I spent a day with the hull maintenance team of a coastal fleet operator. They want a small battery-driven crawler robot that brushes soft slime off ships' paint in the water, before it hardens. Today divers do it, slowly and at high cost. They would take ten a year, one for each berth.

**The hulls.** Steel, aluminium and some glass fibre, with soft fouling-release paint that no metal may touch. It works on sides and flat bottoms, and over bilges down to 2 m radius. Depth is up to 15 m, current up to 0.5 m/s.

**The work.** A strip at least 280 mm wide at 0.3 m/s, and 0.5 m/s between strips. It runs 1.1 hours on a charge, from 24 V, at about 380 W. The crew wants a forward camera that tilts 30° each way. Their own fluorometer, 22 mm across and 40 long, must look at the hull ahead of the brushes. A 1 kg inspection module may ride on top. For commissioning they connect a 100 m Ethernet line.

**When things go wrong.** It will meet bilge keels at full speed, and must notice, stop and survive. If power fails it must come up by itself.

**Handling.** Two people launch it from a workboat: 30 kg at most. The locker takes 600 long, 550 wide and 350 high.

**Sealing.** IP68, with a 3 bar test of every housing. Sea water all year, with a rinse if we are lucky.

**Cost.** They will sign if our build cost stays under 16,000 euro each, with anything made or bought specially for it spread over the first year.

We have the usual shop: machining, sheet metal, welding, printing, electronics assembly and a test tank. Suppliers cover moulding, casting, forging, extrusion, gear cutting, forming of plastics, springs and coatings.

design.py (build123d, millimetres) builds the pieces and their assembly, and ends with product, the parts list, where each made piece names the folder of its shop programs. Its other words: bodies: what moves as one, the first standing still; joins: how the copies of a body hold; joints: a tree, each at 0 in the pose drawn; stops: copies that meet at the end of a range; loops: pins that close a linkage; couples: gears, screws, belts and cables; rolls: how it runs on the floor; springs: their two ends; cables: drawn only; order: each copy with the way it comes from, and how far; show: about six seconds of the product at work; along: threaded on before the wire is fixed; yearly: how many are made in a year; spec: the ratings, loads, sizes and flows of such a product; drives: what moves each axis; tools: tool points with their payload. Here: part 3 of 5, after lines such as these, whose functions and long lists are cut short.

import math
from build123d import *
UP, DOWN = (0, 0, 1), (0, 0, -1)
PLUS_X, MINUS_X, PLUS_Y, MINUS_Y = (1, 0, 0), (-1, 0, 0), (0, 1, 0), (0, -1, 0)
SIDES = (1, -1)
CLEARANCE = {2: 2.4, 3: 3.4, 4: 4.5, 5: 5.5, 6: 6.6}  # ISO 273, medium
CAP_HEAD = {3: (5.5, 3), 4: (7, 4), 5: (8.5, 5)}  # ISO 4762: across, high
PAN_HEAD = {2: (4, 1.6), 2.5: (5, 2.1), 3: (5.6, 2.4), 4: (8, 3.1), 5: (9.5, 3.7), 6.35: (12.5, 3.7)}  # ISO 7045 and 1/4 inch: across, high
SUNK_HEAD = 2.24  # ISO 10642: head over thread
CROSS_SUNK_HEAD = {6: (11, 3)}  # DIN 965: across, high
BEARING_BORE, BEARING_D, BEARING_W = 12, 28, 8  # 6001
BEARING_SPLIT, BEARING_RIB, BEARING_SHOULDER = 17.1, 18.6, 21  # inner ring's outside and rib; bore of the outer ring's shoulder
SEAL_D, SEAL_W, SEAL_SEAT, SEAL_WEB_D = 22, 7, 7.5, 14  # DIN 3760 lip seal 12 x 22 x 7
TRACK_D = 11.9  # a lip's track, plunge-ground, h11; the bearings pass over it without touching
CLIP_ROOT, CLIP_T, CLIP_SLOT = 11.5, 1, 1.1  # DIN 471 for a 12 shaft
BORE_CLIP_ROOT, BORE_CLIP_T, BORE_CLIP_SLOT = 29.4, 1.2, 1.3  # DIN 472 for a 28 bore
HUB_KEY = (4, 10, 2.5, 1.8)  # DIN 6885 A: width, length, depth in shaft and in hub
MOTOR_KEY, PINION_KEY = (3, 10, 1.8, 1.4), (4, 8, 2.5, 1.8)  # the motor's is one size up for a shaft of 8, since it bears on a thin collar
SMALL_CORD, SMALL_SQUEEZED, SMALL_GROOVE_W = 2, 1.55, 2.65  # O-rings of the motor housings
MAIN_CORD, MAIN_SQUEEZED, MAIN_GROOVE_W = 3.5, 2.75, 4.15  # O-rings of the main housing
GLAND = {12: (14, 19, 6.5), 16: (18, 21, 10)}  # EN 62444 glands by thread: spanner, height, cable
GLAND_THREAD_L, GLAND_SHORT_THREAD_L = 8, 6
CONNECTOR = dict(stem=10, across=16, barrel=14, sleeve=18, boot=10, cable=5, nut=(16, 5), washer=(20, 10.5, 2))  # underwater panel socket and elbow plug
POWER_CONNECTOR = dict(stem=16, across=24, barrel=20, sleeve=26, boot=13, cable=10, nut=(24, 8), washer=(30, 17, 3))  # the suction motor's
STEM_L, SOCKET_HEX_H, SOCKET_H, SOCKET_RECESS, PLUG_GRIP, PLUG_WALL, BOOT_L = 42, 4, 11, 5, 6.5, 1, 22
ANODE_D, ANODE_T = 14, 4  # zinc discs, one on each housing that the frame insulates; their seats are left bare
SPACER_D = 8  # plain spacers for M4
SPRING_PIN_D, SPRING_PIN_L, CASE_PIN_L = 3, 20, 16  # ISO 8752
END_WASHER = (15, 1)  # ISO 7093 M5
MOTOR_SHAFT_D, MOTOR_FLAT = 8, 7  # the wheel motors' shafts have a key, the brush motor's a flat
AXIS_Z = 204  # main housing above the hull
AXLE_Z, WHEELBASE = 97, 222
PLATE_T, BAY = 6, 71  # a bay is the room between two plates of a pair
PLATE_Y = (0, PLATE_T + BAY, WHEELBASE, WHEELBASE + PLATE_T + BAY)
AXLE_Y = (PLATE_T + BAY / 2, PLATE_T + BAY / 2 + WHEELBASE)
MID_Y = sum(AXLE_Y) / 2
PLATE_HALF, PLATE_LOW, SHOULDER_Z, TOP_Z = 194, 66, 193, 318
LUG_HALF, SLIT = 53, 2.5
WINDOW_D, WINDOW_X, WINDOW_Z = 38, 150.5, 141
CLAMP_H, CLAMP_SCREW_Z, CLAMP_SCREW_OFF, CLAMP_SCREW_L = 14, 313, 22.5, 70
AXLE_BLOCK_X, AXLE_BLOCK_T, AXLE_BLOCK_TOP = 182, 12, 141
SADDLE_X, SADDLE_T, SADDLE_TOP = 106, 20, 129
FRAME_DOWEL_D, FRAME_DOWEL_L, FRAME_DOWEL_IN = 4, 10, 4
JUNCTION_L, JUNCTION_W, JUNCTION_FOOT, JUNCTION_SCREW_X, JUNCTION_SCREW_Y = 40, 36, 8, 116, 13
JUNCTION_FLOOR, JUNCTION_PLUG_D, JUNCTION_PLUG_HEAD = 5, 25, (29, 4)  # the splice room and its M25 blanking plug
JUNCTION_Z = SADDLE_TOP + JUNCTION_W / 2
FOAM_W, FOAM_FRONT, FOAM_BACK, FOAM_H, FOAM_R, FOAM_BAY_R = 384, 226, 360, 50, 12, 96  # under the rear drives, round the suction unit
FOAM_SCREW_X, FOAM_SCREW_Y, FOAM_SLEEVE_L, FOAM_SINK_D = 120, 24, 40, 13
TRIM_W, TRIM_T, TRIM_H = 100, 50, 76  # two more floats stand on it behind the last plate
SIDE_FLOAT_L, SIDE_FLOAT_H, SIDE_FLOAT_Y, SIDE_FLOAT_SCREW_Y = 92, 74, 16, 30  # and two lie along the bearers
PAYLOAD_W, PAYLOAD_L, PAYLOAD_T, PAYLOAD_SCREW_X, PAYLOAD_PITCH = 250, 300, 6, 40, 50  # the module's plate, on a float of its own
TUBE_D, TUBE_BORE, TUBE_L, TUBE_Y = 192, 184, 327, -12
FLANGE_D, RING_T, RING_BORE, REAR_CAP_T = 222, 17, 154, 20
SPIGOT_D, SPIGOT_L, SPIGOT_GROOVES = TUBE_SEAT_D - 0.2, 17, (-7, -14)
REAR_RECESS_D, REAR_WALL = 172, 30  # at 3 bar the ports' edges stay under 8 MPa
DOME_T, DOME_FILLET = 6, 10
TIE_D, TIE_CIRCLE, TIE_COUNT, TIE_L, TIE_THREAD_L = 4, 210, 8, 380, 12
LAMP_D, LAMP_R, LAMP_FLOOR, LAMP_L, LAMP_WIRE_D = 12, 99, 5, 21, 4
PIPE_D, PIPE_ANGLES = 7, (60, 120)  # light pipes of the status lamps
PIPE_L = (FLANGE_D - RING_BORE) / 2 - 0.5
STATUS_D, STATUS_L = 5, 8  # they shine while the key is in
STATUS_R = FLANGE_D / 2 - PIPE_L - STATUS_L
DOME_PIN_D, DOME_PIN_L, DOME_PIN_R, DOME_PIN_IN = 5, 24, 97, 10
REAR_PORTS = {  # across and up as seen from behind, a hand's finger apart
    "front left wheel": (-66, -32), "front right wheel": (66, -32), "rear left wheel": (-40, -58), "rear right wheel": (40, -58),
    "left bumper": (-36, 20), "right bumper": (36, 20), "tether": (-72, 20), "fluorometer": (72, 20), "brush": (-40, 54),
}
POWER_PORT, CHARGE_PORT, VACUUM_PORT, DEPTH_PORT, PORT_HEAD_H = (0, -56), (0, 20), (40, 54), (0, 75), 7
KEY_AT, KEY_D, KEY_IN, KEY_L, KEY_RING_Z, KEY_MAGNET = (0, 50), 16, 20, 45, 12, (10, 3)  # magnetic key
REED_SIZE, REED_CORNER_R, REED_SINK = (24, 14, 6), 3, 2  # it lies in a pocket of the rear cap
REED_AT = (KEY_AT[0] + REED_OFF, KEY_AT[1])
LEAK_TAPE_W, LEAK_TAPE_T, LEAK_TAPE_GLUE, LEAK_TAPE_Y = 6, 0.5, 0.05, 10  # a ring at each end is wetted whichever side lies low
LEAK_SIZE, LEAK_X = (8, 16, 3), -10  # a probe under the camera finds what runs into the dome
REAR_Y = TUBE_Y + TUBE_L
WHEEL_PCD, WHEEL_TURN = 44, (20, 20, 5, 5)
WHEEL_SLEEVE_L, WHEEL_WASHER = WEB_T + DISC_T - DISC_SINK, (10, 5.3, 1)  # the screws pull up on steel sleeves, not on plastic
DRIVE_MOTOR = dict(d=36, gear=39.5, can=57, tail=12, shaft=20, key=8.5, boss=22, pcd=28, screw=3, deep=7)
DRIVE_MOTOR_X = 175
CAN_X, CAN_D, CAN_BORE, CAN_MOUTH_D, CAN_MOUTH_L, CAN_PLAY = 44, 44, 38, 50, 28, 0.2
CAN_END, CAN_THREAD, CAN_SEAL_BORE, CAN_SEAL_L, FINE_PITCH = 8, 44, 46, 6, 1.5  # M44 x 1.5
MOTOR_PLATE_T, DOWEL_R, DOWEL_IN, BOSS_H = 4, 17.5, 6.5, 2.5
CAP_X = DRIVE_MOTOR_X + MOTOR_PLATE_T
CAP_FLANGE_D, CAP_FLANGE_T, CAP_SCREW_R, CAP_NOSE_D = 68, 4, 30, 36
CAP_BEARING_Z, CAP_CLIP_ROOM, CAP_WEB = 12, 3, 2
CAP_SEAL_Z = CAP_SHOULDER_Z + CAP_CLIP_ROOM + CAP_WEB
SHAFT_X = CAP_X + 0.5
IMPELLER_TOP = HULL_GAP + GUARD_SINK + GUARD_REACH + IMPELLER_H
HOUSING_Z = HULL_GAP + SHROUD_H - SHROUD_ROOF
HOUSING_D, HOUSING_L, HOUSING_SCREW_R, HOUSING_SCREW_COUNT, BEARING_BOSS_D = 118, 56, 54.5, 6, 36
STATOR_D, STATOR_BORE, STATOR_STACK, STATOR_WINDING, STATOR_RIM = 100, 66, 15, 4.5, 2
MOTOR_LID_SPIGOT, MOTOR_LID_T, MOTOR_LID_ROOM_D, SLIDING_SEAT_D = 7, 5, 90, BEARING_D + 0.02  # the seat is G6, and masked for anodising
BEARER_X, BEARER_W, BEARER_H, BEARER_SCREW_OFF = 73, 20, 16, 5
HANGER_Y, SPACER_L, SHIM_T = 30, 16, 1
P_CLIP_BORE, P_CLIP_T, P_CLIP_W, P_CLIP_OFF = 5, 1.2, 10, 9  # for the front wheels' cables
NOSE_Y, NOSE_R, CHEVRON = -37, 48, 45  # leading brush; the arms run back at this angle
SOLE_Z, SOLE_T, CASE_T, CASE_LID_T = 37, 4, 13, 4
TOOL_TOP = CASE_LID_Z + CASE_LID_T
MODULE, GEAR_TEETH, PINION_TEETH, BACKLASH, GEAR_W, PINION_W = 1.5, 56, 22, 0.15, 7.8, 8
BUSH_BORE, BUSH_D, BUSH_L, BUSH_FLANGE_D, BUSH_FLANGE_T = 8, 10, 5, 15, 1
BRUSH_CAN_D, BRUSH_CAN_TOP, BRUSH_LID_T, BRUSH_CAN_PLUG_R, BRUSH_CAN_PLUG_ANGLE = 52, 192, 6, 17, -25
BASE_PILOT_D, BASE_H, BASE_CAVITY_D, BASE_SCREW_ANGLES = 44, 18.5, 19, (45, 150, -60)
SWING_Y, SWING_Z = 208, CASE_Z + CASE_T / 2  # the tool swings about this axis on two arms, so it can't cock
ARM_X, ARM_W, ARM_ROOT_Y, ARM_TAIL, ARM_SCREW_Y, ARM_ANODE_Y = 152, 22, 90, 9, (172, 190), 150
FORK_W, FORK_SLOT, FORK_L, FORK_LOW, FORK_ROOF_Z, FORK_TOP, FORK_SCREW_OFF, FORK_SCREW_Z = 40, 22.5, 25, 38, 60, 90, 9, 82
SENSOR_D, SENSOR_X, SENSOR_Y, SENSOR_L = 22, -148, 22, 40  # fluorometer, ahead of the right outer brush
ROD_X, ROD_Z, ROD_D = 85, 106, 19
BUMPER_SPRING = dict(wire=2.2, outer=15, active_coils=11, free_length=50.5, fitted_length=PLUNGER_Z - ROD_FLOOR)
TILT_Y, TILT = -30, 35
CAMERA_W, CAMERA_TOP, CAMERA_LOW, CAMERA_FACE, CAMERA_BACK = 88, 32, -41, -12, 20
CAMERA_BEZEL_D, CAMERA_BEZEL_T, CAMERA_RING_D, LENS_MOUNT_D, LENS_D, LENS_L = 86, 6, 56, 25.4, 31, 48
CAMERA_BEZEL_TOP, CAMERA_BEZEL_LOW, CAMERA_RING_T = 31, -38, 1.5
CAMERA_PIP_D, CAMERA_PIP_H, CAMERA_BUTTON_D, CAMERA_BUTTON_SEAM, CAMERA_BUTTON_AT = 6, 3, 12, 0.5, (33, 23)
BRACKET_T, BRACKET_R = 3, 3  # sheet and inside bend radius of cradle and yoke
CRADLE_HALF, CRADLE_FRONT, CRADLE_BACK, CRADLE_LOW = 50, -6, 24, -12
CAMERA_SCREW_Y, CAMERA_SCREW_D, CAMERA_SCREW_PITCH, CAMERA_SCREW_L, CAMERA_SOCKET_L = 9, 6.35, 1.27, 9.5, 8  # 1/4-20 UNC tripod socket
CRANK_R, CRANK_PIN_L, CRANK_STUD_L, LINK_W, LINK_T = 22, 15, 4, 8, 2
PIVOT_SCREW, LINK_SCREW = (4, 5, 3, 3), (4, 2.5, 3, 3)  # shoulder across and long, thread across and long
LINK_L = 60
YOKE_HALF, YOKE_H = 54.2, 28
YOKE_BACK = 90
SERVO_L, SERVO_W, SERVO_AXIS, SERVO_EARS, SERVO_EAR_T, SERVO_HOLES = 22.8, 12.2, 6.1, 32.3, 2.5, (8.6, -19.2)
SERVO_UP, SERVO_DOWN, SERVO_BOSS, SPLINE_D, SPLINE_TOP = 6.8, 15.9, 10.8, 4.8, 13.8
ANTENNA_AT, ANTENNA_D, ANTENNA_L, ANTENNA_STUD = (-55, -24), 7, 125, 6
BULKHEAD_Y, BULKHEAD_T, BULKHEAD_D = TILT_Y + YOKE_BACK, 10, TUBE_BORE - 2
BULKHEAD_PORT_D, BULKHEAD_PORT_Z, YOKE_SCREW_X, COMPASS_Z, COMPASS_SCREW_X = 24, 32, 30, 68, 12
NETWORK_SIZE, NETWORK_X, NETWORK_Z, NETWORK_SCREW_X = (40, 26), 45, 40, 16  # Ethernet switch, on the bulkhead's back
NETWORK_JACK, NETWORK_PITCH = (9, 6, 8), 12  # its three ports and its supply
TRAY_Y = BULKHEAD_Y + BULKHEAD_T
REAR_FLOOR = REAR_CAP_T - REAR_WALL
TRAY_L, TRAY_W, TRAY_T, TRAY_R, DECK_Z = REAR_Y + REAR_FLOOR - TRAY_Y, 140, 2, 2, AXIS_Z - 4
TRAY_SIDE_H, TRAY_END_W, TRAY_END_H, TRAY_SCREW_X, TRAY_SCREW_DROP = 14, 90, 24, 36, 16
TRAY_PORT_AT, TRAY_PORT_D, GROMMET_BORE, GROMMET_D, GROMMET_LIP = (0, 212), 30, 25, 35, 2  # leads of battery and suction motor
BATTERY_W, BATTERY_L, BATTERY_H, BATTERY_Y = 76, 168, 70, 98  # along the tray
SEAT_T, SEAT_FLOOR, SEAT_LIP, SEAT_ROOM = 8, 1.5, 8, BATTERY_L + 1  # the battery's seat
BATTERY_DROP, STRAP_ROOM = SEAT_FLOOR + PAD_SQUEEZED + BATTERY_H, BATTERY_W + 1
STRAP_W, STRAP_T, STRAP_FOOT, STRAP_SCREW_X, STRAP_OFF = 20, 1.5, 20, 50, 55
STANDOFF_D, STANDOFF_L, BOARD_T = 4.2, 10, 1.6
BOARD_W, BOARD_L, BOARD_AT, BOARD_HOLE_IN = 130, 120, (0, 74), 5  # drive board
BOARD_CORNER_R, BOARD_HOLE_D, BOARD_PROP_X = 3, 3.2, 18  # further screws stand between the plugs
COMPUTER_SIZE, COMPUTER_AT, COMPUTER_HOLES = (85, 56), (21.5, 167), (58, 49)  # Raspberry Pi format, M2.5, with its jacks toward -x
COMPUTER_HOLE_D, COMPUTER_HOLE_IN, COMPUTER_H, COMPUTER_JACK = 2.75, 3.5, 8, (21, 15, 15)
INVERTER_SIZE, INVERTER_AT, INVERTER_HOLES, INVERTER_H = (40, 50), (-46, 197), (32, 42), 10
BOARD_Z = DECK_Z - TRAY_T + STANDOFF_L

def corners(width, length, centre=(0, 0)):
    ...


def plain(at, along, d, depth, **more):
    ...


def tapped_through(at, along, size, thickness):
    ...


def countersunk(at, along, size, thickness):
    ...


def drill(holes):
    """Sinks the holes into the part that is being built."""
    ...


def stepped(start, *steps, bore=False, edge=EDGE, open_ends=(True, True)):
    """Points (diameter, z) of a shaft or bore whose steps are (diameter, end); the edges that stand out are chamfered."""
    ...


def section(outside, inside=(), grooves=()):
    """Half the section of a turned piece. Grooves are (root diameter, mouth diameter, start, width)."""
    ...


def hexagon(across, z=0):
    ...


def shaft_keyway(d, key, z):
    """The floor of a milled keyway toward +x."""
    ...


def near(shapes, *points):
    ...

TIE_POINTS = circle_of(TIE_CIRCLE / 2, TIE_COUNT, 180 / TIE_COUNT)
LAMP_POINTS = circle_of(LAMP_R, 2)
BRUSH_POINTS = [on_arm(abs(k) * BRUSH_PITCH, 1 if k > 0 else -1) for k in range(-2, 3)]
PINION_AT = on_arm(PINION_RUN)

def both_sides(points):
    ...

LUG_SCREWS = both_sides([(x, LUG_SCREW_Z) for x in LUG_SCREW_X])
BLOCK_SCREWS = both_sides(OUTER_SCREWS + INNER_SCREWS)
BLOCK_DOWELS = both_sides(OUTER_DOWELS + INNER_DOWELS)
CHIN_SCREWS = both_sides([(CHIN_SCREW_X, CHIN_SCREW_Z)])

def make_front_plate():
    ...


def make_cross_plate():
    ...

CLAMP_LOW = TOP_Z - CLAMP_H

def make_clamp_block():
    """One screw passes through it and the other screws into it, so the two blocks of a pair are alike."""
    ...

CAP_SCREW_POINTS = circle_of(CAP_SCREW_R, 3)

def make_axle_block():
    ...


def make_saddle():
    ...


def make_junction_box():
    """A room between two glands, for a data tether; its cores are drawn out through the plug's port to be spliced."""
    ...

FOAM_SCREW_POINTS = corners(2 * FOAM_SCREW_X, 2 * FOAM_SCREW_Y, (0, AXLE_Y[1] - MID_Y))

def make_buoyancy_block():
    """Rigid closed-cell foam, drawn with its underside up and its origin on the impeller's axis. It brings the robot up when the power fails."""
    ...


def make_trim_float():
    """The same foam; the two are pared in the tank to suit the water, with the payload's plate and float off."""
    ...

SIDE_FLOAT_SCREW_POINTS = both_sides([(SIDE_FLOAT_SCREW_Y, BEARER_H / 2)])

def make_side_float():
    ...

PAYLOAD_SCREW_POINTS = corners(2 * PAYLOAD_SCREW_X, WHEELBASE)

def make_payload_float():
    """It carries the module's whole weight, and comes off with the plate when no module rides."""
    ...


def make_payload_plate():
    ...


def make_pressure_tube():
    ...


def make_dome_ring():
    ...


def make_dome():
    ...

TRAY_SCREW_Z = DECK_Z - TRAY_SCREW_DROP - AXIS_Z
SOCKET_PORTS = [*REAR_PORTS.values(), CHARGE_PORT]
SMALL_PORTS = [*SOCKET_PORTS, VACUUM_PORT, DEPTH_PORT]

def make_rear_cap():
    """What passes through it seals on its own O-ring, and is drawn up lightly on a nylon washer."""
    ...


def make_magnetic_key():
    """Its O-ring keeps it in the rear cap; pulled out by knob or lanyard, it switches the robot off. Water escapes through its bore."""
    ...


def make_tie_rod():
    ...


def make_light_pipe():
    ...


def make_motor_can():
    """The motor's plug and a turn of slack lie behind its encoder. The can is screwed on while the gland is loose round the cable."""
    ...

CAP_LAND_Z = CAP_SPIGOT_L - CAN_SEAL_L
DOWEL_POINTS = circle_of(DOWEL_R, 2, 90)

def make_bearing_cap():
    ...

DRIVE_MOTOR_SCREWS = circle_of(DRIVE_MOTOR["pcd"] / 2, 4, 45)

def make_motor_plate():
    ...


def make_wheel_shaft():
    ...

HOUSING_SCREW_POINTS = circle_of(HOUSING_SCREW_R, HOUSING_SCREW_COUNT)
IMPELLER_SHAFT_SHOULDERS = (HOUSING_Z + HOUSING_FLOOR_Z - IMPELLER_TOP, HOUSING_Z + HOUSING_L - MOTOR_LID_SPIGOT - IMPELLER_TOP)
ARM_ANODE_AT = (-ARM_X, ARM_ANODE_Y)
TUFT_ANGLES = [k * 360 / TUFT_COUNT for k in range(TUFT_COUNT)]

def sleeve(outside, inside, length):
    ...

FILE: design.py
def make_bumper_spring():
    return sleeve(BUMPER_SPRING["outer"], BUMPER_SPRING["outer"] - 2 * BUMPER_SPRING["wire"], BUMPER_SPRING["fitted_length"])


# ---- Camera mount; the origin lies on the tilt axis ----
def channel(width, height, t, r):
    """The section of a bent channel: its web lies under y = 0, and its legs hang down."""
    with BuildSketch() as profile:
        with Locations((0, -height)):
            RectangleRounded(width, 2 * height, r + t)
            RectangleRounded(width - 2 * t, 2 * (height - t), r, mode=Mode.SUBTRACT)
            Rectangle(width, height, align=(Align.CENTER, Align.MAX), mode=Mode.SUBTRACT)
    return profile.sketch


CRADLE_TOP = CAMERA_TOP + BRACKET_T
CRADLE_CORNER_R = 6
CRADLE_HOLES = (
    [tapped_through((side * CRADLE_HALF, 0, 0), (-side, 0, 0), PIVOT_SCREW[2], BRACKET_T) for side in SIDES]
    + [tapped_through((-CRADLE_HALF, 0, CRANK_R), PLUS_X, 3, BRACKET_T)]
    + [plain((0, CAMERA_SCREW_Y, CRADLE_TOP), DOWN, 6.6, BRACKET_T)]
)


def make_camera_cradle():
    with BuildPart() as cradle:
        extrude(Plane((0, CRADLE_BACK, CRADLE_TOP), PLUS_X, MINUS_Y) * channel(2 * CRADLE_HALF, CRADLE_TOP - CRADLE_LOW, BRACKET_T, BRACKET_R), CRADLE_BACK - CRADLE_FRONT)
        fillet(cradle.edges().filter_by(Axis.X).group_by(Axis.Z)[0], CRADLE_CORNER_R)
        drill(CRADLE_HOLES)
    return cradle.part


SERVO_WINDOW = (SERVO_L + 0.5, SERVO_W + 0.5)
SERVO_WINDOW_Y = LINK_L + SERVO_L / 2 - SERVO_AXIS
YOKE_HOLES = (
    [plain((side * YOKE_HALF, 0, 0), (-side, 0, 0), PIVOT_SCREW[0] + 0.1, BRACKET_T) for side in SIDES]
    + [tapped_through((-YOKE_HALF, LINK_L - x, 0), PLUS_X, 2, BRACKET_T) for x in SERVO_HOLES]
    + [plain((YOKE_HALF, LINK_L - x, 0), MINUS_X, CLEARANCE[5], BRACKET_T) for x in SERVO_HOLES]  # a driver reaches the servo's screws through these
    + [plain((side * YOKE_SCREW_X, YOKE_BACK, 0), MINUS_Y, CLEARANCE[4], BRACKET_T) for side in SIDES]
)


def make_camera_yoke():
    with BuildPart() as yoke:
        extrude(Pos(0, YOKE_BACK) * channel(2 * YOKE_HALF, YOKE_BACK + YOKE_H / 2, BRACKET_T, BRACKET_R), YOKE_H / 2, both=True)
        with BuildSketch(Plane.YZ):  # round ends, and the servo's window
            Rectangle(YOKE_H, YOKE_H, align=(Align.MAX, Align.CENTER))
            Circle(YOKE_H / 2, mode=Mode.SUBTRACT)
        extrude(amount=YOKE_HALF, both=True, mode=Mode.SUBTRACT)
        with BuildSketch(Plane.YZ):
            with Locations((SERVO_WINDOW_Y, 0)):
                Rectangle(*SERVO_WINDOW)
        extrude(amount=-YOKE_HALF, mode=Mode.SUBTRACT)
        drill(YOKE_HOLES)
    return yoke.part


LINK_HOLES = [plain((x, 0, LINK_T), DOWN, 4.1, LINK_T) for x in (0, LINK_L)]


def make_tilt_link():
    with BuildPart() as link:
        with BuildSketch():
            SlotCenterPoint((LINK_L / 2, 0), (0, 0), LINK_W)
        extrude(amount=LINK_T)
        drill(LINK_HOLES)
    return link.part


# ---- Electronics tray ----
BULKHEAD_HOLES = [
    tapped_through((side * x, y, BULKHEAD_T), DOWN, size, BULKHEAD_T)
    for side in SIDES for x, y, size in ((YOKE_SCREW_X, 0, 4), (TRAY_SCREW_X, TRAY_SCREW_Z, 4), (COMPASS_SCREW_X, COMPASS_Z, 3))
] + [tapped_through((*ANTENNA_AT, BULKHEAD_T), DOWN, ANTENNA_STUD, BULKHEAD_T)]
BULKHEAD_HOLES += [tapped_through((NETWORK_X + side * NETWORK_SCREW_X, NETWORK_Z, BULKHEAD_T), DOWN, 3, BULKHEAD_T) for side in SIDES]


def make_bulkhead():
    """It rides in the tube's bore, and carries the tray's front end and the camera."""
    with BuildPart() as bulkhead:
        with BuildSketch():
            Circle(BULKHEAD_D / 2)
            with Locations((0, BULKHEAD_PORT_Z)):
                Circle(BULKHEAD_PORT_D / 2, mode=Mode.SUBTRACT)
        extrude(amount=BULKHEAD_T)
        drill(BULKHEAD_HOLES)
    return bulkhead.part


BOARD_HOLES = (BOARD_W - 2 * BOARD_HOLE_IN, BOARD_L - 2 * BOARD_HOLE_IN)
BOARD_SCREW_POINTS = [*corners(*BOARD_HOLES), *both_sides([(BOARD_PROP_X, BOARD_HOLES[1] / 2)]), (BOARD_PROP_X * 2 / 3, -BOARD_HOLES[1] / 2)]
STANDOFF_POINTS = [(BOARD_AT[0] + x, BOARD_AT[1] + y) for x, y in BOARD_SCREW_POINTS] + corners(*INVERTER_HOLES, INVERTER_AT)
COMPUTER_HOLE_POINTS = corners(*COMPUTER_HOLES, ((COMPUTER_SIZE[0] - COMPUTER_HOLES[0]) / 2 - COMPUTER_HOLE_IN, 0))
COMPUTER_POINTS = [(COMPUTER_AT[0] + x, COMPUTER_AT[1] + y) for x, y in COMPUTER_HOLE_POINTS]
SEAT_SCREW_Y = (SEAT_ROOM + SEAT_LIP) / 2
SEAT_POINTS = [(0, BATTERY_Y + side * SEAT_SCREW_Y) for side in SIDES]
STRAP_POINTS = corners(2 * STRAP_SCREW_X, 2 * STRAP_OFF, (0, BATTERY_Y))
TRAY_DECK_HOLES = [
    plain((x, y, 0), DOWN, d, TRAY_T)
    for d, points in ((STANDOFF_D, STANDOFF_POINTS + COMPUTER_POINTS), (CLEARANCE[3], STRAP_POINTS + SEAT_POINTS), (TRAY_PORT_D, [TRAY_PORT_AT])) for x, y in points
]

TRAY_END_HOLES = [plain((side * TRAY_SCREW_X, y, -TRAY_SCREW_DROP), way, CLEARANCE[4], TRAY_T) for side in SIDES for y, way in ((0, PLUS_Y), (TRAY_L, MINUS_Y))]


def make_tray():
    """A deck with all four edges bent down; the origin is the middle of its front edge."""
    bend = TRAY_T + TRAY_R
    with BuildPart() as tray:
        extrude(Plane((0, TRAY_L - bend, 0), PLUS_X, MINUS_Y) * channel(TRAY_W, TRAY_SIDE_H, TRAY_T, TRAY_R), TRAY_L - 2 * bend)
        extrude(Plane((0, TRAY_L / 2, 0), PLUS_Y, PLUS_X) * channel(TRAY_L, TRAY_END_H, TRAY_T, TRAY_R), TRAY_END_W / 2, both=True)
        drill(TRAY_DECK_HOLES + TRAY_END_HOLES)
    return tray.part


SEAT_HOLES = [tapped_through((0, side * SEAT_SCREW_Y, SEAT_T), DOWN, 3, SEAT_T) for side in SIDES]


def make_battery_seat():
    """It keeps the pack off the metal deck, and its lips hold it lengthwise."""
    with BuildPart() as seat:
        Box(BATTERY_W, SEAT_ROOM + 2 * SEAT_LIP, SEAT_T, align=(Align.CENTER, Align.CENTER, Align.MIN))
        with Locations((0, 0, SEAT_FLOOR)):
            Box(BATTERY_W, SEAT_ROOM, SEAT_T, align=(Align.CENTER, Align.CENTER, Align.MIN), mode=Mode.SUBTRACT)
        drill(SEAT_HOLES)
    return seat.part


STRAP_HALF = STRAP_ROOM / 2 + STRAP_FOOT


def make_battery_strap():
    """A hat section; its feet lie under z = 0."""
    inner, low = STRAP_ROOM / 2, -BATTERY_DROP
    with BuildPart() as strap:
        with BuildSketch(Plane.XZ) as hat:
            half = [(0, low), (inner, low), (inner, 0), (STRAP_HALF, 0), (STRAP_HALF, -STRAP_T), (inner + STRAP_T, -STRAP_T), (inner + STRAP_T, low - STRAP_T), (0, low - STRAP_T)]
            Polygon(*reversed(half), align=None)
            fillet(near(hat.vertices(), half[1], half[5]), STRAP_T)
            fillet(near(hat.vertices(), half[2], half[6]), 2 * STRAP_T)
            mirror(about=Plane.YZ)
        extrude(amount=STRAP_W / 2, both=True)
        drill([plain((side * STRAP_SCREW_X, 0, 0), DOWN, CLEARANCE[3], STRAP_T) for side in SIDES])
    return strap.part


def bare_board(size, holes, hole_d=BOARD_HOLE_D):
    with BuildSketch() as board:
        RectangleRounded(*size, BOARD_CORNER_R)
        with Locations(*holes):
            Circle(hole_d / 2, mode=Mode.SUBTRACT)
    return board.sketch


def make_drive_board():
    with BuildPart() as board:
        extrude(bare_board((BOARD_W, BOARD_L), BOARD_SCREW_POINTS), BOARD_T)
    return board.part


# ---- Bought parts, drawn to their catalogue sizes ----
ON_FLOOR, HANGING = (Align.CENTER, Align.CENTER, Align.MIN), (Align.CENTER, Align.CENTER, Align.MAX)


def shank(d, length):
    return [(0.78 * d, -length), (d, 0.12 * d - length)]


def make_cap_screw(d, length):
    across, high = CAP_HEAD[d]
    with BuildPart() as screw:
        revolve(section([*shank(d, length), (d, 0), (across, 0), (across, 0.9 * high), (0.9 * across, high)]), Axis.Z)
        extrude(hexagon(0.78 * d, high), -0.55 * high, mode=Mode.SUBTRACT)
    return screw.part


def make_pan_screw(d, length):
    across, high = PAN_HEAD[d]
    with BuildPart() as screw:
        revolve(section([*shank(d, length), (d, 0), (across, 0), (across, high)]), Axis.Z)
        fillet(screw.edges().group_by(Axis.Z)[-1], 0.55 * high)
        with Locations((0, 0, high)), PolarLocations(0, 2, 0, 180):
            Box(0.55 * across, 0.2 * d, 0.55 * high, align=HANGING, mode=Mode.SUBTRACT)
    return screw.part


def make_sunk_screw(d, length):
    with BuildPart() as screw:
        revolve(section([*shank(d, length), (d, (1 - SUNK_HEAD) * d / 2), (SUNK_HEAD * d, 0)]), Axis.Z)
        extrude(hexagon(0.62 * d), -0.44 * d, mode=Mode.SUBTRACT)
    return screw.part


def make_cross_sunk_screw(d, length):
    across, high = CROSS_SUNK_HEAD[d]
    with BuildPart() as screw:
        revolve(section([*shank(d, length), (d, -high), (across, (across - d) / 2 - high), (across, 0)]), Axis.Z)
        with PolarLocations(0, 2, 0, 180):
            Box(0.6 * across, 0.2 * d, 0.7 * high, align=HANGING, mode=Mode.SUBTRACT)
    return screw.part


def make_set_screw(d, length):
    with BuildPart() as screw:
        revolve(section([*shank(d, length), (d, 0)]), Axis.Z)
        extrude(hexagon(d / 2), -2, mode=Mode.SUBTRACT)
    return screw.part


def make_shoulder_screw(shoulder, length, d, thread):
    with BuildPart() as screw:
        revolve(section([*shank(d, thread), (d, 0), *stepped(0, (shoulder, length), (1.8 * shoulder, length + d), open_ends=(False, True), edge=0.2)]), Axis.Z)
        extrude(hexagon(0.62 * d, length + d), -d / 2, mode=Mode.SUBTRACT)
    return screw.part


def make_nut(d, across, high):
    with BuildPart() as nut:
        extrude(hexagon(across), high)
        Hole(d / 2, high)
    return nut.part


def make_dome_nut():
    with BuildPart() as nut:
        extrude(hexagon(7), 3.2)
        Cylinder(3.3, 8, align=ON_FLOOR)
        fillet(nut.edges().group_by(Axis.Z)[-1], 3.2)
        Hole(TIE_D / 2, 4.8)
    return nut.part


def make_washer(outside, inside, thickness):
    return sleeve(outside, inside, thickness)


def make_anode():
    with BuildPart() as anode:
        Cylinder(ANODE_D / 2, ANODE_T, align=ON_FLOOR)
        drill([countersunk((0, 0, ANODE_T), DOWN, 4, ANODE_T)])
    return anode.part


def make_round(d, length):
    """A dowel pin or a plain disc."""
    with BuildPart() as pin:
        revolve(section(stepped(0, (d, length), edge=0.2)), Axis.Z)
    return pin.part


def make_spring_pin(length=SPRING_PIN_L):
    with BuildPart() as pin:
        add(sleeve(SPRING_PIN_D, 0.6 * SPRING_PIN_D, length))
        Box(SPRING_PIN_D, 0.4, length, align=(Align.MAX, Align.CENTER, Align.MIN), mode=Mode.SUBTRACT)
    return pin.part


def make_key(size):
    """It lies on x = 0 and runs along z."""
    with BuildPart() as key:
        with BuildSketch(Plane.YZ):
            SlotOverall(size[1], size[0], rotation=90)
        extrude(amount=size[0])
    return key.part


def make_circlip(outside, inside, thickness, gap):
    with BuildPart() as clip:
        add(sleeve(outside, inside, thickness))
        Box(gap, outside, thickness, align=(Align.CENTER, Align.MAX, Align.MIN), mode=Mode.SUBTRACT)
    return clip.part


def make_bearing_rings():
    low, high = BEARING_W / 4, 3 * BEARING_W / 4
    rib = stepped(0, (BEARING_SPLIT, low), (BEARING_RIB, high), (BEARING_SPLIT, BEARING_W), edge=0)
    groove = stepped(0, (BEARING_SPLIT + 0.5, low - 0.05), (BEARING_RIB + 0.5, high + 0.05), (BEARING_SPLIT + 0.5, BEARING_W), edge=0)
    with BuildPart() as inner:
        revolve(section(rib, [(BEARING_BORE, 0), (BEARING_BORE, BEARING_W)]), Axis.Z)
    with BuildPart() as outer:
        revolve(section([(BEARING_D, 0), (BEARING_D, BEARING_W)], groove), Axis.Z)
    return inner.part, outer.part


def make_disc_spring(outside, inside, sheet, height):
    with BuildPart() as spring:
        revolve(section([(outside, 0), (outside, sheet)], [(inside, height - sheet), (inside, height)]), Axis.Z)
    return spring.part


def make_o_ring(bore, cord):
    with BuildPart() as ring:
        Torus((bore + cord) / 2, cord / 2)
    return ring.part


def make_lip_seal():
    """The open side, with the lip, faces +z."""
    lip = [(15, 0), (14.8, 2), (TRACK_D, 5), (15.2, 6.6), (17, 6), (16, 2), (19.2, 2), (19.2, SEAL_W)]
    with BuildPart() as seal:
        revolve(section(stepped(0, (SEAL_D, SEAL_W), edge=0.4), lip), Axis.Z)
    return seal.part


def make_grommet():
    with BuildPart() as grommet:
        low = -TRAY_T - GROMMET_LIP
        lips = stepped(low, (GROMMET_D, -TRAY_T), (TRAY_PORT_D, 0), (GROMMET_D, GROMMET_LIP))
        revolve(section(lips, stepped(low, (GROMMET_BORE, GROMMET_LIP), bore=True)), Axis.Z)
    return grommet.part


P_CLIP_R = P_CLIP_BORE / 2 + P_CLIP_T


def make_p_clip():
    """Its screw stands on the z axis, and its eye lies at -x."""
    with BuildPart() as clip:
        with BuildSketch(Plane.XZ):
            with Locations((-P_CLIP_OFF, 0)):
                Rectangle(P_CLIP_OFF + P_CLIP_W / 2, 2 * P_CLIP_T, align=(Align.MIN, Align.MIN))
            with Locations((-P_CLIP_OFF, P_CLIP_R)):
                Circle(P_CLIP_R)
                Circle(P_CLIP_BORE / 2, mode=Mode.SUBTRACT)
        extrude(amount=P_CLIP_W / 2, both=True)
        Hole(CLEARANCE[4] / 2, 2 * P_CLIP_T)
    return clip.part


def make_bush():
    with BuildPart() as bush:
        low = BUSH_FLANGE_T - BUSH_L
        revolve(section(stepped(low, (BUSH_D, 0), (BUSH_FLANGE_D, BUSH_FLANGE_T), edge=0.2), [(BUSH_BORE, low), (BUSH_BORE, BUSH_FLANGE_T)]), Axis.Z)
    return bush.part


def make_gland(thread, length=GLAND_THREAD_L, blanked=False):
    across, high, cable = GLAND[thread]
    with BuildPart() as gland:
        revolve(section([*shank(thread, length), (thread, 0), (0.95 * across, 0), (0.95 * across, high)]), Axis.Z)
        fillet(gland.edges().group_by(Axis.Z)[-1], 0.2 * across)
        extrude(hexagon(across), 0.24 * high)
        extrude(hexagon(across, 0.3 * high), 0.35 * high)
        with Locations((0, 0, high)):
            Hole(cable / 2, 3 if blanked else high + length)
    return gland.part


def make_socket(kind):
    """An O-ring lies under its hexagon"""
    with BuildPart() as socket:
        revolve(section(stepped(-STEM_L, (kind["stem"], 0), (kind["barrel"], SOCKET_H), edge=0.4)), Axis.Z)
        extrude(hexagon(kind["across"]), SOCKET_HEX_H)
        drill([plain((0, 0, SOCKET_H), DOWN, kind["boot"], SOCKET_RECESS)])
    return socket.part


def make_cable_plug(kind, elbow=True):
    """A locking sleeve under a moulded elbow that points to -y; without the elbow it is a blanking cap. The socket's face lies on z = 0."""
    with BuildPart() as plug:
        revolve(section(stepped(-PLUG_GRIP, (kind["sleeve"], PLUG_WALL + 1), edge=0.8)), Axis.Z)
        if elbow:
            with Locations(Plane((0, kind["boot"] / 2, PLUG_WALL + kind["boot"] / 2), z_dir=MINUS_Y)):
                Cylinder(kind["boot"] / 2, kind["boot"] / 2 + BOOT_L, align=ON_FLOOR)
            drill([plain((0, -BOOT_L, PLUG_WALL + kind["boot"] / 2), PLUS_Y, kind["cable"], BOOT_L)])
        drill([plain((0, 0, 0), DOWN, kind["barrel"], PLUG_GRIP)])
    return plug.part


def make_port_fitting():
    """The vacuum plug, or the depth sensor; an O-ring lies under its hexagon"""
    with BuildPart() as fitting:
        revolve(section(stepped(-STEM_L, (CONNECTOR["stem"], 0), (CONNECTOR["barrel"], PORT_HEAD_H), edge=0.4)), Axis.Z)
        extrude(hexagon(CONNECTOR["across"]), SOCKET_HEX_H)
        drill([plain((0, 0, PORT_HEAD_H), DOWN, 5, 2)])
    return fitting.part


def make_blanking_plug():
    across, high = JUNCTION_PLUG_HEAD
    with BuildPart() as plug:
        revolve(section(stepped(-GLAND_THREAD_L, (JUNCTION_PLUG_D, 0), (across, high))), Axis.Z)
        extrude(hexagon(10, high), -high, mode=Mode.SUBTRACT)
    return plug.part


def make_gearmotor(motor):
    """The gearbox's face lies on z = 0; the brushes' end and the encoder lie under the tail's cap."""
    d, gear, end = motor["d"], -motor["gear"], -motor["gear"] - motor["can"]
    with BuildPart() as unit:
        revolve(section(stepped(end - motor["tail"], (0.9 * d, end), (d - 0.2, gear), (d, 0), (motor["boss"], BOSS_H), edge=0.4)), Axis.Z)
        Hole(MOTOR_SHAFT_D / 2 + 0.1, motor["deep"])
        with PolarLocations(motor["pcd"] / 2, 4, 45):
            Hole(motor["screw"] / 2, motor["deep"])
    return unit.part


def make_gearmotor_shaft(motor):
    with BuildPart() as shaft:
        revolve(section(stepped(-motor["deep"], (MOTOR_SHAFT_D, motor["shaft"]), edge=0.4)), Axis.Z)
        if "key" in motor:
            extrude(shaft_keyway(MOTOR_SHAFT_D, MOTOR_KEY, motor["key"]), MOTOR_SHAFT_D, mode=Mode.SUBTRACT)
        else:
            with Locations((MOTOR_FLAT, 0, motor["shaft"])):
                Box(MOTOR_SHAFT_D, MOTOR_SHAFT_D, motor["flat"], align=HANGING, mode=Mode.SUBTRACT)
    return shaft.part


def make_stator():
    coils, top = STATOR_D - 2 * STATOR_RIM, STATOR_STACK + STATOR_WINDING
    with BuildPart() as stator:
        revolve(section(stepped(-STATOR_WINDING, (coils, 0), (STATOR_D, STATOR_STACK), (coils, top), edge=0.2), [(STATOR_BORE, -STATOR_WINDING), (STATOR_BORE, top)]), Axis.Z)
    return stator.part


def make_capsule(d, length):
    """A potted sensor, lamp or switch."""
    with BuildPart() as capsule:
        Cylinder(d / 2, length, align=ON_FLOOR)
        fillet(capsule.edges().group_by(Axis.Z)[-1], d / 8)
    return capsule.part


def make_block(width, length, height):
    with BuildPart() as block:
        Box(width, length, height, align=ON_FLOOR)
        fillet(block.edges().filter_by(Axis.Y), min(width, height) / 16)
    return block.part


def make_reed_switch():
    """Its blades lie along x."""
    with BuildPart() as case:
        with BuildSketch():
            RectangleRounded(*REED_SIZE[:2], REED_CORNER_R)
        extrude(amount=REED_SIZE[2])
    return case.part


def make_leak_tape(bore):
    """A strip with two bare tracks, stuck all round a bore."""
    return sleeve(bore - 2 * LEAK_TAPE_GLUE, bore - 2 * LEAK_TAPE_T, LEAK_TAPE_W)


def make_pip(d, high):
    with BuildPart() as pip:
        Cylinder(d / 2, high, align=ON_FLOOR)
        fillet(pip.edges().group_by(Axis.Z)[-1], 0.4 * d)
    return pip.part


def make_camera():
    with BuildPart() as camera:
        with BuildSketch(Plane.XZ.offset(-CAMERA_BACK)):
            with Locations((0, (CAMERA_TOP + CAMERA_LOW) / 2)):
                RectangleRounded(CAMERA_W, CAMERA_TOP - CAMERA_LOW, 8)
        extrude(amount=CAMERA_BACK - CAMERA_FACE - CAMERA_BEZEL_T)
        with BuildSketch(Plane.XZ):  # the bezel, cut flat above and below
            Circle(CAMERA_BEZEL_D / 2)
            with Locations((0, CAMERA_BEZEL_LOW)):
                Rectangle(CAMERA_W, CAMERA_BEZEL_TOP - CAMERA_BEZEL_LOW, align=(Align.CENTER, Align.MIN), mode=Mode.INTERSECT)
        extrude(amount=-CAMERA_FACE)
        fillet(camera.faces().sort_by(Axis.Y)[0].edges(), 1.5)
        with BuildSketch(Plane.XZ.offset(-CAMERA_FACE)):
            Circle(CAMERA_RING_D / 2)
        extrude(amount=CAMERA_RING_T)
        with Locations(Plane.XZ.offset(-CAMERA_FACE)):
            with PolarLocations(CAMERA_RING_D / 2, 4):  # four pips hold the ring's rim
                add(make_pip(CAMERA_PIP_D, CAMERA_PIP_H))
        with Locations(Plane.XZ.offset(-CAMERA_FACE - CAMERA_BEZEL_T)), Locations(CAMERA_BUTTON_AT):  # a round button in a notch of the bezel
            Cylinder(CAMERA_BUTTON_D / 2 + CAMERA_BUTTON_SEAM, CAMERA_BEZEL_T, align=ON_FLOOR, mode=Mode.SUBTRACT)
            Cylinder(CAMERA_BUTTON_D / 2, CAMERA_BEZEL_T + CAMERA_BUTTON_SEAM, align=ON_FLOOR)
        drill([plain((0, CAMERA_FACE - CAMERA_RING_T, 0), PLUS_Y, LENS_MOUNT_D, 6), plain((0, CAMERA_SCREW_Y, CAMERA_TOP), DOWN, CAMERA_SCREW_D, CAMERA_SOCKET_L)])
    return camera.part


def make_lens():
    """The mount's thread points to -z; then come the iris ring, the focus ring and the hood."""
    with BuildPart() as lens:
        barrel = stepped(-4, (LENS_MOUNT_D, 0), (LENS_D - 2, 8), (LENS_D, 18), (LENS_D - 1.5, 21), (LENS_D, 33), (LENS_D - 1.5, 35), (LENS_D, LENS_L), edge=0.4)
        revolve(section(barrel, [(0, -4), (0, LENS_L - 4), (LENS_D - 8, LENS_L - 4), (LENS_D - 3, LENS_L)]), Axis.Z)
    return lens.part


def make_antenna():
    with BuildPart() as antenna:
        revolve(section(stepped(-BULKHEAD_T, (ANTENNA_STUD, 0), (ANTENNA_D + 2, 25), (ANTENNA_D, ANTENNA_L), open_ends=(True, False))), Axis.Z)
        fillet(antenna.edges().group_by(Axis.Z)[-1], 0.45 * ANTENNA_D)
    return antenna.part


def make_servo():
    """The underside of its ears lies on z = 0, and its long end at -x."""
    middle = SERVO_AXIS - SERVO_L / 2
    with BuildPart() as servo:
        with Locations((middle, 0, -SERVO_DOWN)):
            Box(SERVO_L, SERVO_W, SERVO_DOWN + SERVO_UP, align=ON_FLOOR)
        with Locations((middle, 0, 0)):
            Box(SERVO_EARS, SERVO_W, SERVO_EAR_T, align=ON_FLOOR)
        Cylinder(5.8, SERVO_BOSS, align=ON_FLOOR)
        drill([plain((x, 0, 0), UP, CLEARANCE[2], SERVO_EAR_T) for x in SERVO_HOLES] + [plain((0, 0, SERVO_BOSS), DOWN, 5, 2)])
    return servo.part


SERVO_X = YOKE_HALF - BRACKET_T - SERVO_EAR_T
HORN_TOP = CRADLE_HALF + CRANK_PIN_L - SERVO_X


def make_servo_output():
    with BuildPart() as output:
        revolve(section(stepped(SERVO_BOSS - 2, (SPLINE_D, SPLINE_TOP), edge=0.2)), Axis.Z)
        drill([plain((0, 0, SPLINE_TOP), DOWN, 2, 4)])
    return output.part


def make_servo_horn():
    with BuildPart() as horn:
        with BuildSketch(Plane.XY.offset(HORN_TOP)):
            SlotCenterPoint((0, CRANK_R / 2), (0, 0), LINK_W)
        extrude(amount=-LINK_SCREW[3])
        with BuildSketch(Plane.XY.offset(HORN_TOP)):
            Circle(LINK_W / 2)
        extrude(amount=SERVO_BOSS + 0.5 - HORN_TOP)
        drill([plain((0, 0, 0), UP, SPLINE_D, SPLINE_TOP), plain((0, 0, 0), UP, CLEARANCE[2], HORN_TOP), plain((0, CRANK_R, 0), UP, LINK_SCREW[2], HORN_TOP)])
    return horn.part


def make_crank_pin():
    with BuildPart() as standoff:
        extrude(hexagon(5.5), CRANK_PIN_L)
        Cylinder(1.5, CRANK_STUD_L, align=HANGING)
        with Locations((0, 0, CRANK_PIN_L)):
            Hole(1.5, 6)
    return standoff.part


def make_suction_controller():
    with BuildPart() as controller:
        extrude(bare_board(INVERTER_SIZE, corners(*INVERTER_HOLES)), BOARD_T)
        Box(INVERTER_HOLES[0] - 8, INVERTER_SIZE[1] - 6, INVERTER_H, align=ON_FLOOR)
    return controller.part


def make_computer():
    """The network jack, toward -y, and two pairs of USB jacks stand at its end."""
    with BuildPart() as computer:
        extrude(bare_board(COMPUTER_SIZE, COMPUTER_HOLE_POINTS, COMPUTER_HOLE_D), BOARD_T)
        with Locations((COMPUTER_HOLE_POINTS[0][0] - COMPUTER_HOLES[0] / 2, 0)):
            Box(COMPUTER_HOLES[0] - 8, COMPUTER_SIZE[1] - 2, COMPUTER_H, align=ON_FLOOR)
        with Locations((COMPUTER_JACK[0] / 2 - COMPUTER_SIZE[0] / 2 - 2, 0)), GridLocations(0, 18, 1, 3):
            Box(*COMPUTER_JACK, align=ON_FLOOR)
    return computer.part


def make_compass():
    with BuildPart() as compass:
        Box(2 * COMPASS_SCREW_X + 8, 20, BOARD_T, align=ON_FLOOR)
        Box(2 * COMPASS_SCREW_X - 8, 16, 6, align=ON_FLOOR)
        drill([plain((side * COMPASS_SCREW_X, 0, 0), UP, 3.2, BOARD_T) for side in SIDES])
    return compass.part


NETWORK_SCREWS = both_sides([(NETWORK_SCREW_X, 0)])
NETWORK_JACKS = dict(zip(("camera", "supply", "computer", "tether"), corners(NETWORK_PITCH, NETWORK_PITCH)))


def make_network_switch():
    with BuildPart() as switch:
        extrude(bare_board(NETWORK_SIZE, NETWORK_SCREWS), BOARD_T)
        with Locations(*NETWORK_JACKS.values()):
            Box(*NETWORK_JACK, align=ON_FLOOR)
    return switch.part


# ---- Places ----
FLIP, CENTRE = Rot(180, 0, 0), [(0, 0)]
RADIAL = Rot(0, 90, 0)


def axes(origin, z_dir=UP, x_dir=PLUS_X):
    return Plane(origin, x_dir, z_dir).location


def at(places, z=0, points=CENTRE, turn=Rot()):
    """The same seats in each of several places."""
    return [place * Pos(x, y, z) * turn for place in places for x, y in points]


def fit(piece, places, z=0, points=CENTRE, turn=Rot()):
    return [place * piece for place in at(places, z, points, turn)]


HULL = [Location()]
FRONTS = [axes((0, y, 0), MINUS_Y) for y in PLATE_Y]
BACKS = [axes((0, y + PLATE_T, 0), PLUS_Y, MINUS_X) for y in PLATE_Y]
BAY_FACES = [FRONTS[0], BACKS[1], FRONTS[2], BACKS[3]]
INNER_FACES = [BACKS[0], FRONTS[1], BACKS[2], FRONTS[3]]
CLAMPS = [Location((0, y, CLAMP_LOW), (0, 0, turn)) for y in AXLE_Y for turn in (0, 180)]
FOAM = [axes((0, MID_Y, PLATE_LOW), DOWN, MINUS_X)]
SIDE_FLOATS = [axes((side * (BEARER_X + BEARER_W / 2), MID_Y + SIDE_FLOAT_Y, PLATE_LOW), (side, 0, 0), (0, side, 0)) for side in SIDES]
FOAM_SEATS = at(FOAM, 0, FOAM_SCREW_POINTS) + at(SIDE_FLOATS, 0, SIDE_FLOAT_SCREW_POINTS)
RING = [axes((0, TUBE_Y, AXIS_Z), MINUS_Y)]
PIPES = [RING[0] * Rot(0, 0, angle) for angle in PIPE_ANGLES]
REAR = [axes((0, REAR_Y, AXIS_Z), PLUS_Y, MINUS_X)]
SPIGOT_RINGS = [Pos(0, 0, z + MAIN_GROOVE_W / 2) for z in SPIGOT_GROOVES]
PLUG_TURN = {"tether": -45, "fluorometer": 45, "brush": -30}  # these elbows lean toward the side windows, the others down
PLUGS = [REAR[0] * Location((*port, REAR_CAP_T + SOCKET_H), (0, 0, PLUG_TURN.get(name, 0))) for name, port in REAR_PORTS.items()]
WHEELS = ["front left wheel", "front right wheel", "rear left wheel", "rear right wheel"]
WHEEL_SEATS = [(y, side) for y in AXLE_Y for side in SIDES]
PODS = [axes((0, y, AXLE_Z), (side, 0, 0), UP) for y, side in WHEEL_SEATS]
AXLES = [pod * Rot(0, 0, side * turn) for pod, (y, side), turn in zip(PODS, WHEEL_SEATS, WHEEL_TURN)]
POD_BEARINGS = [pod * Pos(0, 0, k * BEARING_W) for pod in PODS for k in range(2)]
SUCTION = [Pos(0, MID_Y)]
PAYLOAD = [Pos(0, MID_Y, TOP_Z)]
BEARERS = [axes((side * BEARER_X, MID_Y, PLATE_LOW), UP, (side, 0, 0)) for side in SIDES]
SUCTION_BEARINGS = [Pos(0, MID_Y, IMPELLER_TOP + z) for z in (IMPELLER_SHAFT_SHOULDERS[0] - BEARING_W, IMPELLER_SHAFT_SHOULDERS[1])]
BRUSHES = [Location((x, y, 0), (0, 0, CHEVRON + 180 / GEAR_TEETH * (k % 2))) for k, (x, y) in enumerate(BRUSH_POINTS)]
TUFTS = [brush * Rot(0, 0, angle) for brush in BRUSHES for angle in TUFT_ANGLES]
BRUSH_DRIVE = [Pos(*PINION_AT)]
SWINGS = [axes((side * (ARM_X - FORK_W / 2), SWING_Y, SWING_Z), (side, 0, 0), UP) for side in SIDES]
SENSOR = [Pos(SENSOR_X, SENSOR_Y)]
BRUSH_CAN = [Location((*PINION_AT, 0), (0, 0, BRUSH_CAN_PLUG_ANGLE))]
PINION = [Location((*PINION_AT, 0), (0, 0, CHEVRON + 180 + 180 / PINION_TEETH))]
RODS = [axes((side * ROD_X, 0, ROD_Z), MINUS_Y) for side in SIDES]
ROD_TOP = Rot(-90, 0, 0)
JUNCTION = [axes((WINDOW_X, AXLE_Y[0] + JUNCTION_L / 2, JUNCTION_Z), MINUS_Y)]
CAMERA = [Pos(0, TILT_Y, AXIS_Z)]
PIVOTS = [axes((0, TILT_Y, AXIS_Z), (side, 0, 0), UP) for side in SIDES]
SERVO = [axes((-SERVO_X, TILT_Y + LINK_L, AXIS_Z), MINUS_X, MINUS_Y)]
LINK = [axes((-CRADLE_HALF - CRANK_PIN_L, TILT_Y, AXIS_Z + CRANK_R), MINUS_X, PLUS_Y)]
BULKHEAD = [axes((0, TRAY_Y, AXIS_Z), MINUS_Y)]
NETWORK = [axes((NETWORK_X, TRAY_Y, AXIS_Z + NETWORK_Z), PLUS_Y, MINUS_X)]
DECK = [Pos(0, TRAY_Y, DECK_Z)]
BOARDS = [Pos(0, TRAY_Y, BOARD_Z)]
TRAY_ENDS = [axes((0, TRAY_Y + TRAY_T, AXIS_Z), PLUS_Y, MINUS_X), axes((0, TRAY_Y + TRAY_L - TRAY_T, AXIS_Z), MINUS_Y)]
MOTOR_FACE_Z = TOOL_TOP + BASE_H
HANGER_TOP = PLATE_LOW + BEARER_H
LID_TOP = HOUSING_Z + HOUSING_L + MOTOR_LID_T
ANODES = [
    *at(PODS, PLATE_HALF + CAP_FLANGE_T, CAP_SCREW_POINTS[:1]), *at(SUCTION, LID_TOP, HOUSING_SCREW_POINTS[-1:]), *at(HULL, SOLE_Z, [ARM_ANODE_AT], FLIP)
]

if __name__ == "__main__":
    lip_seal, shaft_clip = make_lip_seal(), make_circlip(CLIP_ROOT + 3.6, CLIP_ROOT, CLIP_T, 3.3)
    inner_ring, outer_ring = make_bearing_rings()
    hub_key, end_washer, end_screw = make_key(HUB_KEY), make_washer(END_WASHER[0], 5.3, END_WASHER[1]), make_pan_screw(5, 12)
    m3x6, m3x8, m4x12, m4x16 = (make_pan_screw(*size) for size in ((3, 6), (3, 8), (4, 12), (4, 16)))
    m4x14, m4x12_cap, m3x10_sunk, m4x16_sunk = make_pan_screw(4, 14), make_cap_screw(4, 12), make_sunk_screw(3, 10), make_sunk_screw(4, 16)
    large_washer, m5_washer, m5x16 = make_washer(12, 4.3, SHIM_T), make_washer(*WHEEL_WASHER), make_pan_screw(5, 16)
    port_fitting, lid_ring = make_port_fitting(), make_o_ring(44, SMALL_CORD)
    key_seat = [(BEARING_BORE / 2 - HUB_KEY[2], 0)]
    set_screw_seat = [(MOTOR_FLAT - MOTOR_SHAFT_D / 2 + 5, 0)]
    assembly = Compound(children=[
        # Frame
        *fit(make_front_plate(), INNER_FACES[:1], -PLATE_T, [(0, AXIS_Z)]),  # Front plate
        *fit(make_cross_plate(), INNER_FACES[1:], -PLATE_T, [(0, AXIS_Z)]),  # Cross plate
        *fit(make_round(FRAME_DOWEL_D, FRAME_DOWEL_L), INNER_FACES, -FRAME_DOWEL_IN, BLOCK_DOWELS),  # Frame dowel
        *fit(make_pan_screw(4, PLATE_T), FRONTS[:1], 0, CHIN_SCREWS),  # Chin screw
        *fit(make_clamp_block(), CLAMPS),  # Clamp block
        *fit(m4x14, BAY_FACES, 0, LUG_SCREWS),  # Lug screw

        *fit(make_pan_screw(4, CLAMP_SCREW_L), CLAMPS, CLAMP_SCREW_Z - CLAMP_LOW, [(LUG_HALF, -CLAMP_SCREW_OFF)], RADIAL),  # Clamp screw
        *fit(make_axle_block(), PODS, AXLE_BLOCK_X),  # Axle block
        *fit(make_saddle(), PODS, SADDLE_X),  # Saddle
        *fit(m5x16, BAY_FACES, 0, BLOCK_SCREWS),  # Block screw
        *fit(make_junction_box(), JUNCTION),  # Junction box
        *fit(make_gland(16, blanked=True), JUNCTION, JUNCTION_L),  # Tether gland
        *fit(make_gland(12), JUNCTION, turn=FLIP),  # Junction gland
        *fit(make_blanking_plug(), JUNCTION, JUNCTION_L / 2, [(0, JUNCTION_W / 2)], ROD_TOP),  # Junction plug
        *fit(m4x16, HULL, SADDLE_TOP + JUNCTION_FOOT, [(JUNCTION_SCREW_X, AXLE_Y[0] + side * JUNCTION_SCREW_Y) for side in SIDES]),  # Junction screw
        *fit(make_buoyancy_block(), FOAM),  # Buoyancy block
        *fit(make_trim_float(), [axes((0, FOAM_BACK, PLATE_LOW), MINUS_Y)], 0, both_sides([((FOAM_W - TRIM_W) / 2, TRIM_H / 2)])),  # Trim float
        *fit(make_side_float(), SIDE_FLOATS),  # Side float
        *fit(make_washer(SPACER_D, 4.3, FOAM_SLEEVE_L), FOAM_SEATS),  # Foam sleeve
        *fit(large_washer, FOAM_SEATS, FOAM_SLEEVE_L),  # Foam washer
        *fit(make_cap_screw(4, 50), FOAM_SEATS, FOAM_SLEEVE_L + SHIM_T),  # Foam screw
        *fit(make_payload_float(), PAYLOAD),  # Payload float
        *fit(make_washer(SPACER_D, 4.3, SPACER_L), PAYLOAD, 0, PAYLOAD_SCREW_POINTS),  # Payload spacer
        *fit(make_payload_plate(), PAYLOAD, SPACER_L),  # Payload plate
        *fit(make_sunk_screw(4, 30), PAYLOAD, SPACER_L + PAYLOAD_T, PAYLOAD_SCREW_POINTS),  # Payload screw
        # Main housing
        *fit(make_pressure_tube(), REAR, -TUBE_L),  # Pressure tube
        *fit(make_dome_ring(), RING),  # Dome ring
        *fit(make_dome(), RING, RING_T),  # Dome
        *fit(make_rear_cap(), REAR),  # Rear cap
        *fit(make_o_ring(179, MAIN_CORD), [end * groove for end in RING + REAR for groove in SPIGOT_RINGS]),  # Spigot O-ring
        *fit(make_o_ring(175, MAIN_CORD), RING, RING_T - MAIN_SQUEEZED / 2),  # Dome O-ring
        *fit(make_light_pipe(), PIPES, RING_T / 2, [(FLANGE_D / 2 - PIPE_L, 0)], RADIAL),  # Light pipe
        *fit(make_capsule(STATUS_D, STATUS_L), PIPES, RING_T / 2, [(STATUS_R, 0)], RADIAL),  # Status lamp
        *fit(make_capsule(LAMP_D, LAMP_L), RING, LAMP_FLOOR, LAMP_POINTS),  # Lamp
        *fit(make_round(DOME_PIN_D, DOME_PIN_L), RING, RING_T - DOME_PIN_IN, [(0, -DOME_PIN_R)]),  # Dome pin
        *fit(make_tie_rod(), REAR, (REAR_CAP_T - TUBE_L - RING_T - DOME_T - TIE_L) / 2, TIE_POINTS),  # Tie rod
        *fit(make_washer(9, 4.3, 0.8), at(RING, RING_T + DOME_T) + at(REAR, REAR_CAP_T), 0, TIE_POINTS),  # Tie washer
        *fit(make_dome_nut(), at(RING, RING_T + DOME_T) + at(REAR, REAR_CAP_T), 0.8, TIE_POINTS),  # Dome nut
        *fit(make_socket(CONNECTOR), REAR, REAR_CAP_T, SOCKET_PORTS),  # Socket
        *fit(port_fitting, REAR, REAR_CAP_T, [VACUUM_PORT]),  # Vacuum plug
        *fit(port_fitting, REAR, REAR_CAP_T, [DEPTH_PORT]),  # Depth sensor
        *fit(make_washer(*CONNECTOR["washer"]), REAR, REAR_FLOOR, SMALL_PORTS, FLIP),  # Socket washer
        *fit(make_nut(CONNECTOR["stem"], *CONNECTOR["nut"]), REAR, REAR_FLOOR - CONNECTOR["washer"][2], SMALL_PORTS, FLIP),  # Socket nut
        *fit(make_cable_plug(CONNECTOR), PLUGS),  # Cable plug
        *fit(make_cable_plug(CONNECTOR, elbow=False), REAR, REAR_CAP_T + SOCKET_H, [CHARGE_PORT]),  # Charge cap
        *fit(make_socket(POWER_CONNECTOR), REAR, REAR_CAP_T, [POWER_PORT]),  # Power socket
        *fit(make_washer(*POWER_CONNECTOR["washer"]), REAR, REAR_FLOOR, [POWER_PORT], FLIP),  # Power socket washer
        *fit(make_nut(POWER_CONNECTOR["stem"], *POWER_CONNECTOR["nut"]), REAR, REAR_FLOOR - POWER_CONNECTOR["washer"][2], [POWER_PORT], FLIP),  # Power socket nut
        *fit(make_cable_plug(POWER_CONNECTOR), REAR, REAR_CAP_T + SOCKET_H, [POWER_PORT]),  # Power plug
        *fit(make_magnetic_key(), REAR, REAR_CAP_T - KEY_IN, [KEY_AT]),  # Magnetic key
        *fit(make_washer(KEY_MAGNET[0], 3.2, KEY_MAGNET[1]), REAR, REAR_CAP_T - KEY_IN, [KEY_AT]),  # Key magnet
        *fit(make_o_ring(12.5, SMALL_CORD), REAR, REAR_CAP_T - KEY_IN + KEY_RING_Z, [KEY_AT]),  # Key O-ring
        *fit(make_reed_switch(), REAR, REAR_FLOOR + REED_SINK, [REED_AT], FLIP),  # Reed switch
        *fit(make_leak_tape(REAR_RECESS_D), REAR, REAR_FLOOR, turn=FLIP),  # Rear leak tape
        *fit(make_leak_tape(TUBE_BORE), REAR, LEAK_TAPE_Y - REAR_Y),  # Front leak tape
        *fit(make_block(*LEAK_SIZE), CAMERA, CAMERA_LOW, [(LEAK_X, CAMERA_FACE + LEAK_SIZE[1] / 2)], FLIP),  # Leak probe
        # Wheel drives
        *fit(make_motor_can(), PODS, CAN_X),  # Motor can
        *fit(make_gland(12), PODS, CAN_X, turn=FLIP * Rot(0, 0, 30)),  # Drive gland
        *fit(make_gearmotor(DRIVE_MOTOR), PODS, DRIVE_MOTOR_X),  # Wheel motor
        *fit(make_gearmotor_shaft(DRIVE_MOTOR), AXLES, DRIVE_MOTOR_X),  # Wheel motor shaft
        *fit(make_key(MOTOR_KEY), AXLES, DRIVE_MOTOR_X + DRIVE_MOTOR["key"], [(MOTOR_SHAFT_D / 2 - MOTOR_KEY[2], 0)]),  # Motor key
        *fit(make_motor_plate(), PODS, DRIVE_MOTOR_X),  # Motor plate
        *fit(m3x10_sunk, PODS, CAP_X, DRIVE_MOTOR_SCREWS),  # Wheel motor screw
        *fit(make_round(3, 10), PODS, CAP_X + DOWEL_IN - 10, DOWEL_POINTS),  # Motor dowel
        *fit(make_bearing_cap(), PODS, CAP_X),  # Bearing cap
        *fit(make_o_ring(42, SMALL_CORD), PODS, CAP_X + CAP_LAND_Z + CAN_SEAL_L / 2),  # Cap O-ring
        *fit(m4x12_cap, PODS, PLATE_HALF + CAP_FLANGE_T, CAP_SCREW_POINTS[1:]),  # Cap screw
        *fit(make_anode(), ANODES),  # Anode
        *fit(m4x16_sunk, ANODES[:-1], ANODE_T),  # Anode screw
        *fit(make_sunk_screw(4, 10), ANODES[-1:], ANODE_T),  # Sole anode screw
        *fit(outer_ring, POD_BEARINGS, CAP_X + CAP_BEARING_Z),  # Wheel bearing outer ring
        *fit(inner_ring, POD_BEARINGS, CAP_X + CAP_BEARING_Z),  # Wheel bearing inner ring
        *fit(make_circlip(BORE_CLIP_ROOT, BORE_CLIP_ROOT - 5, BORE_CLIP_T, 5.4), PODS, CAP_X + CAP_BEARING_Z - BORE_CLIP_T),  # Bore circlip
        *fit(lip_seal, PODS, CAP_X + CAP_SEAL_Z),  # Wheel seal
        *fit(make_wheel_shaft(), AXLES, SHAFT_X),  # Wheel shaft
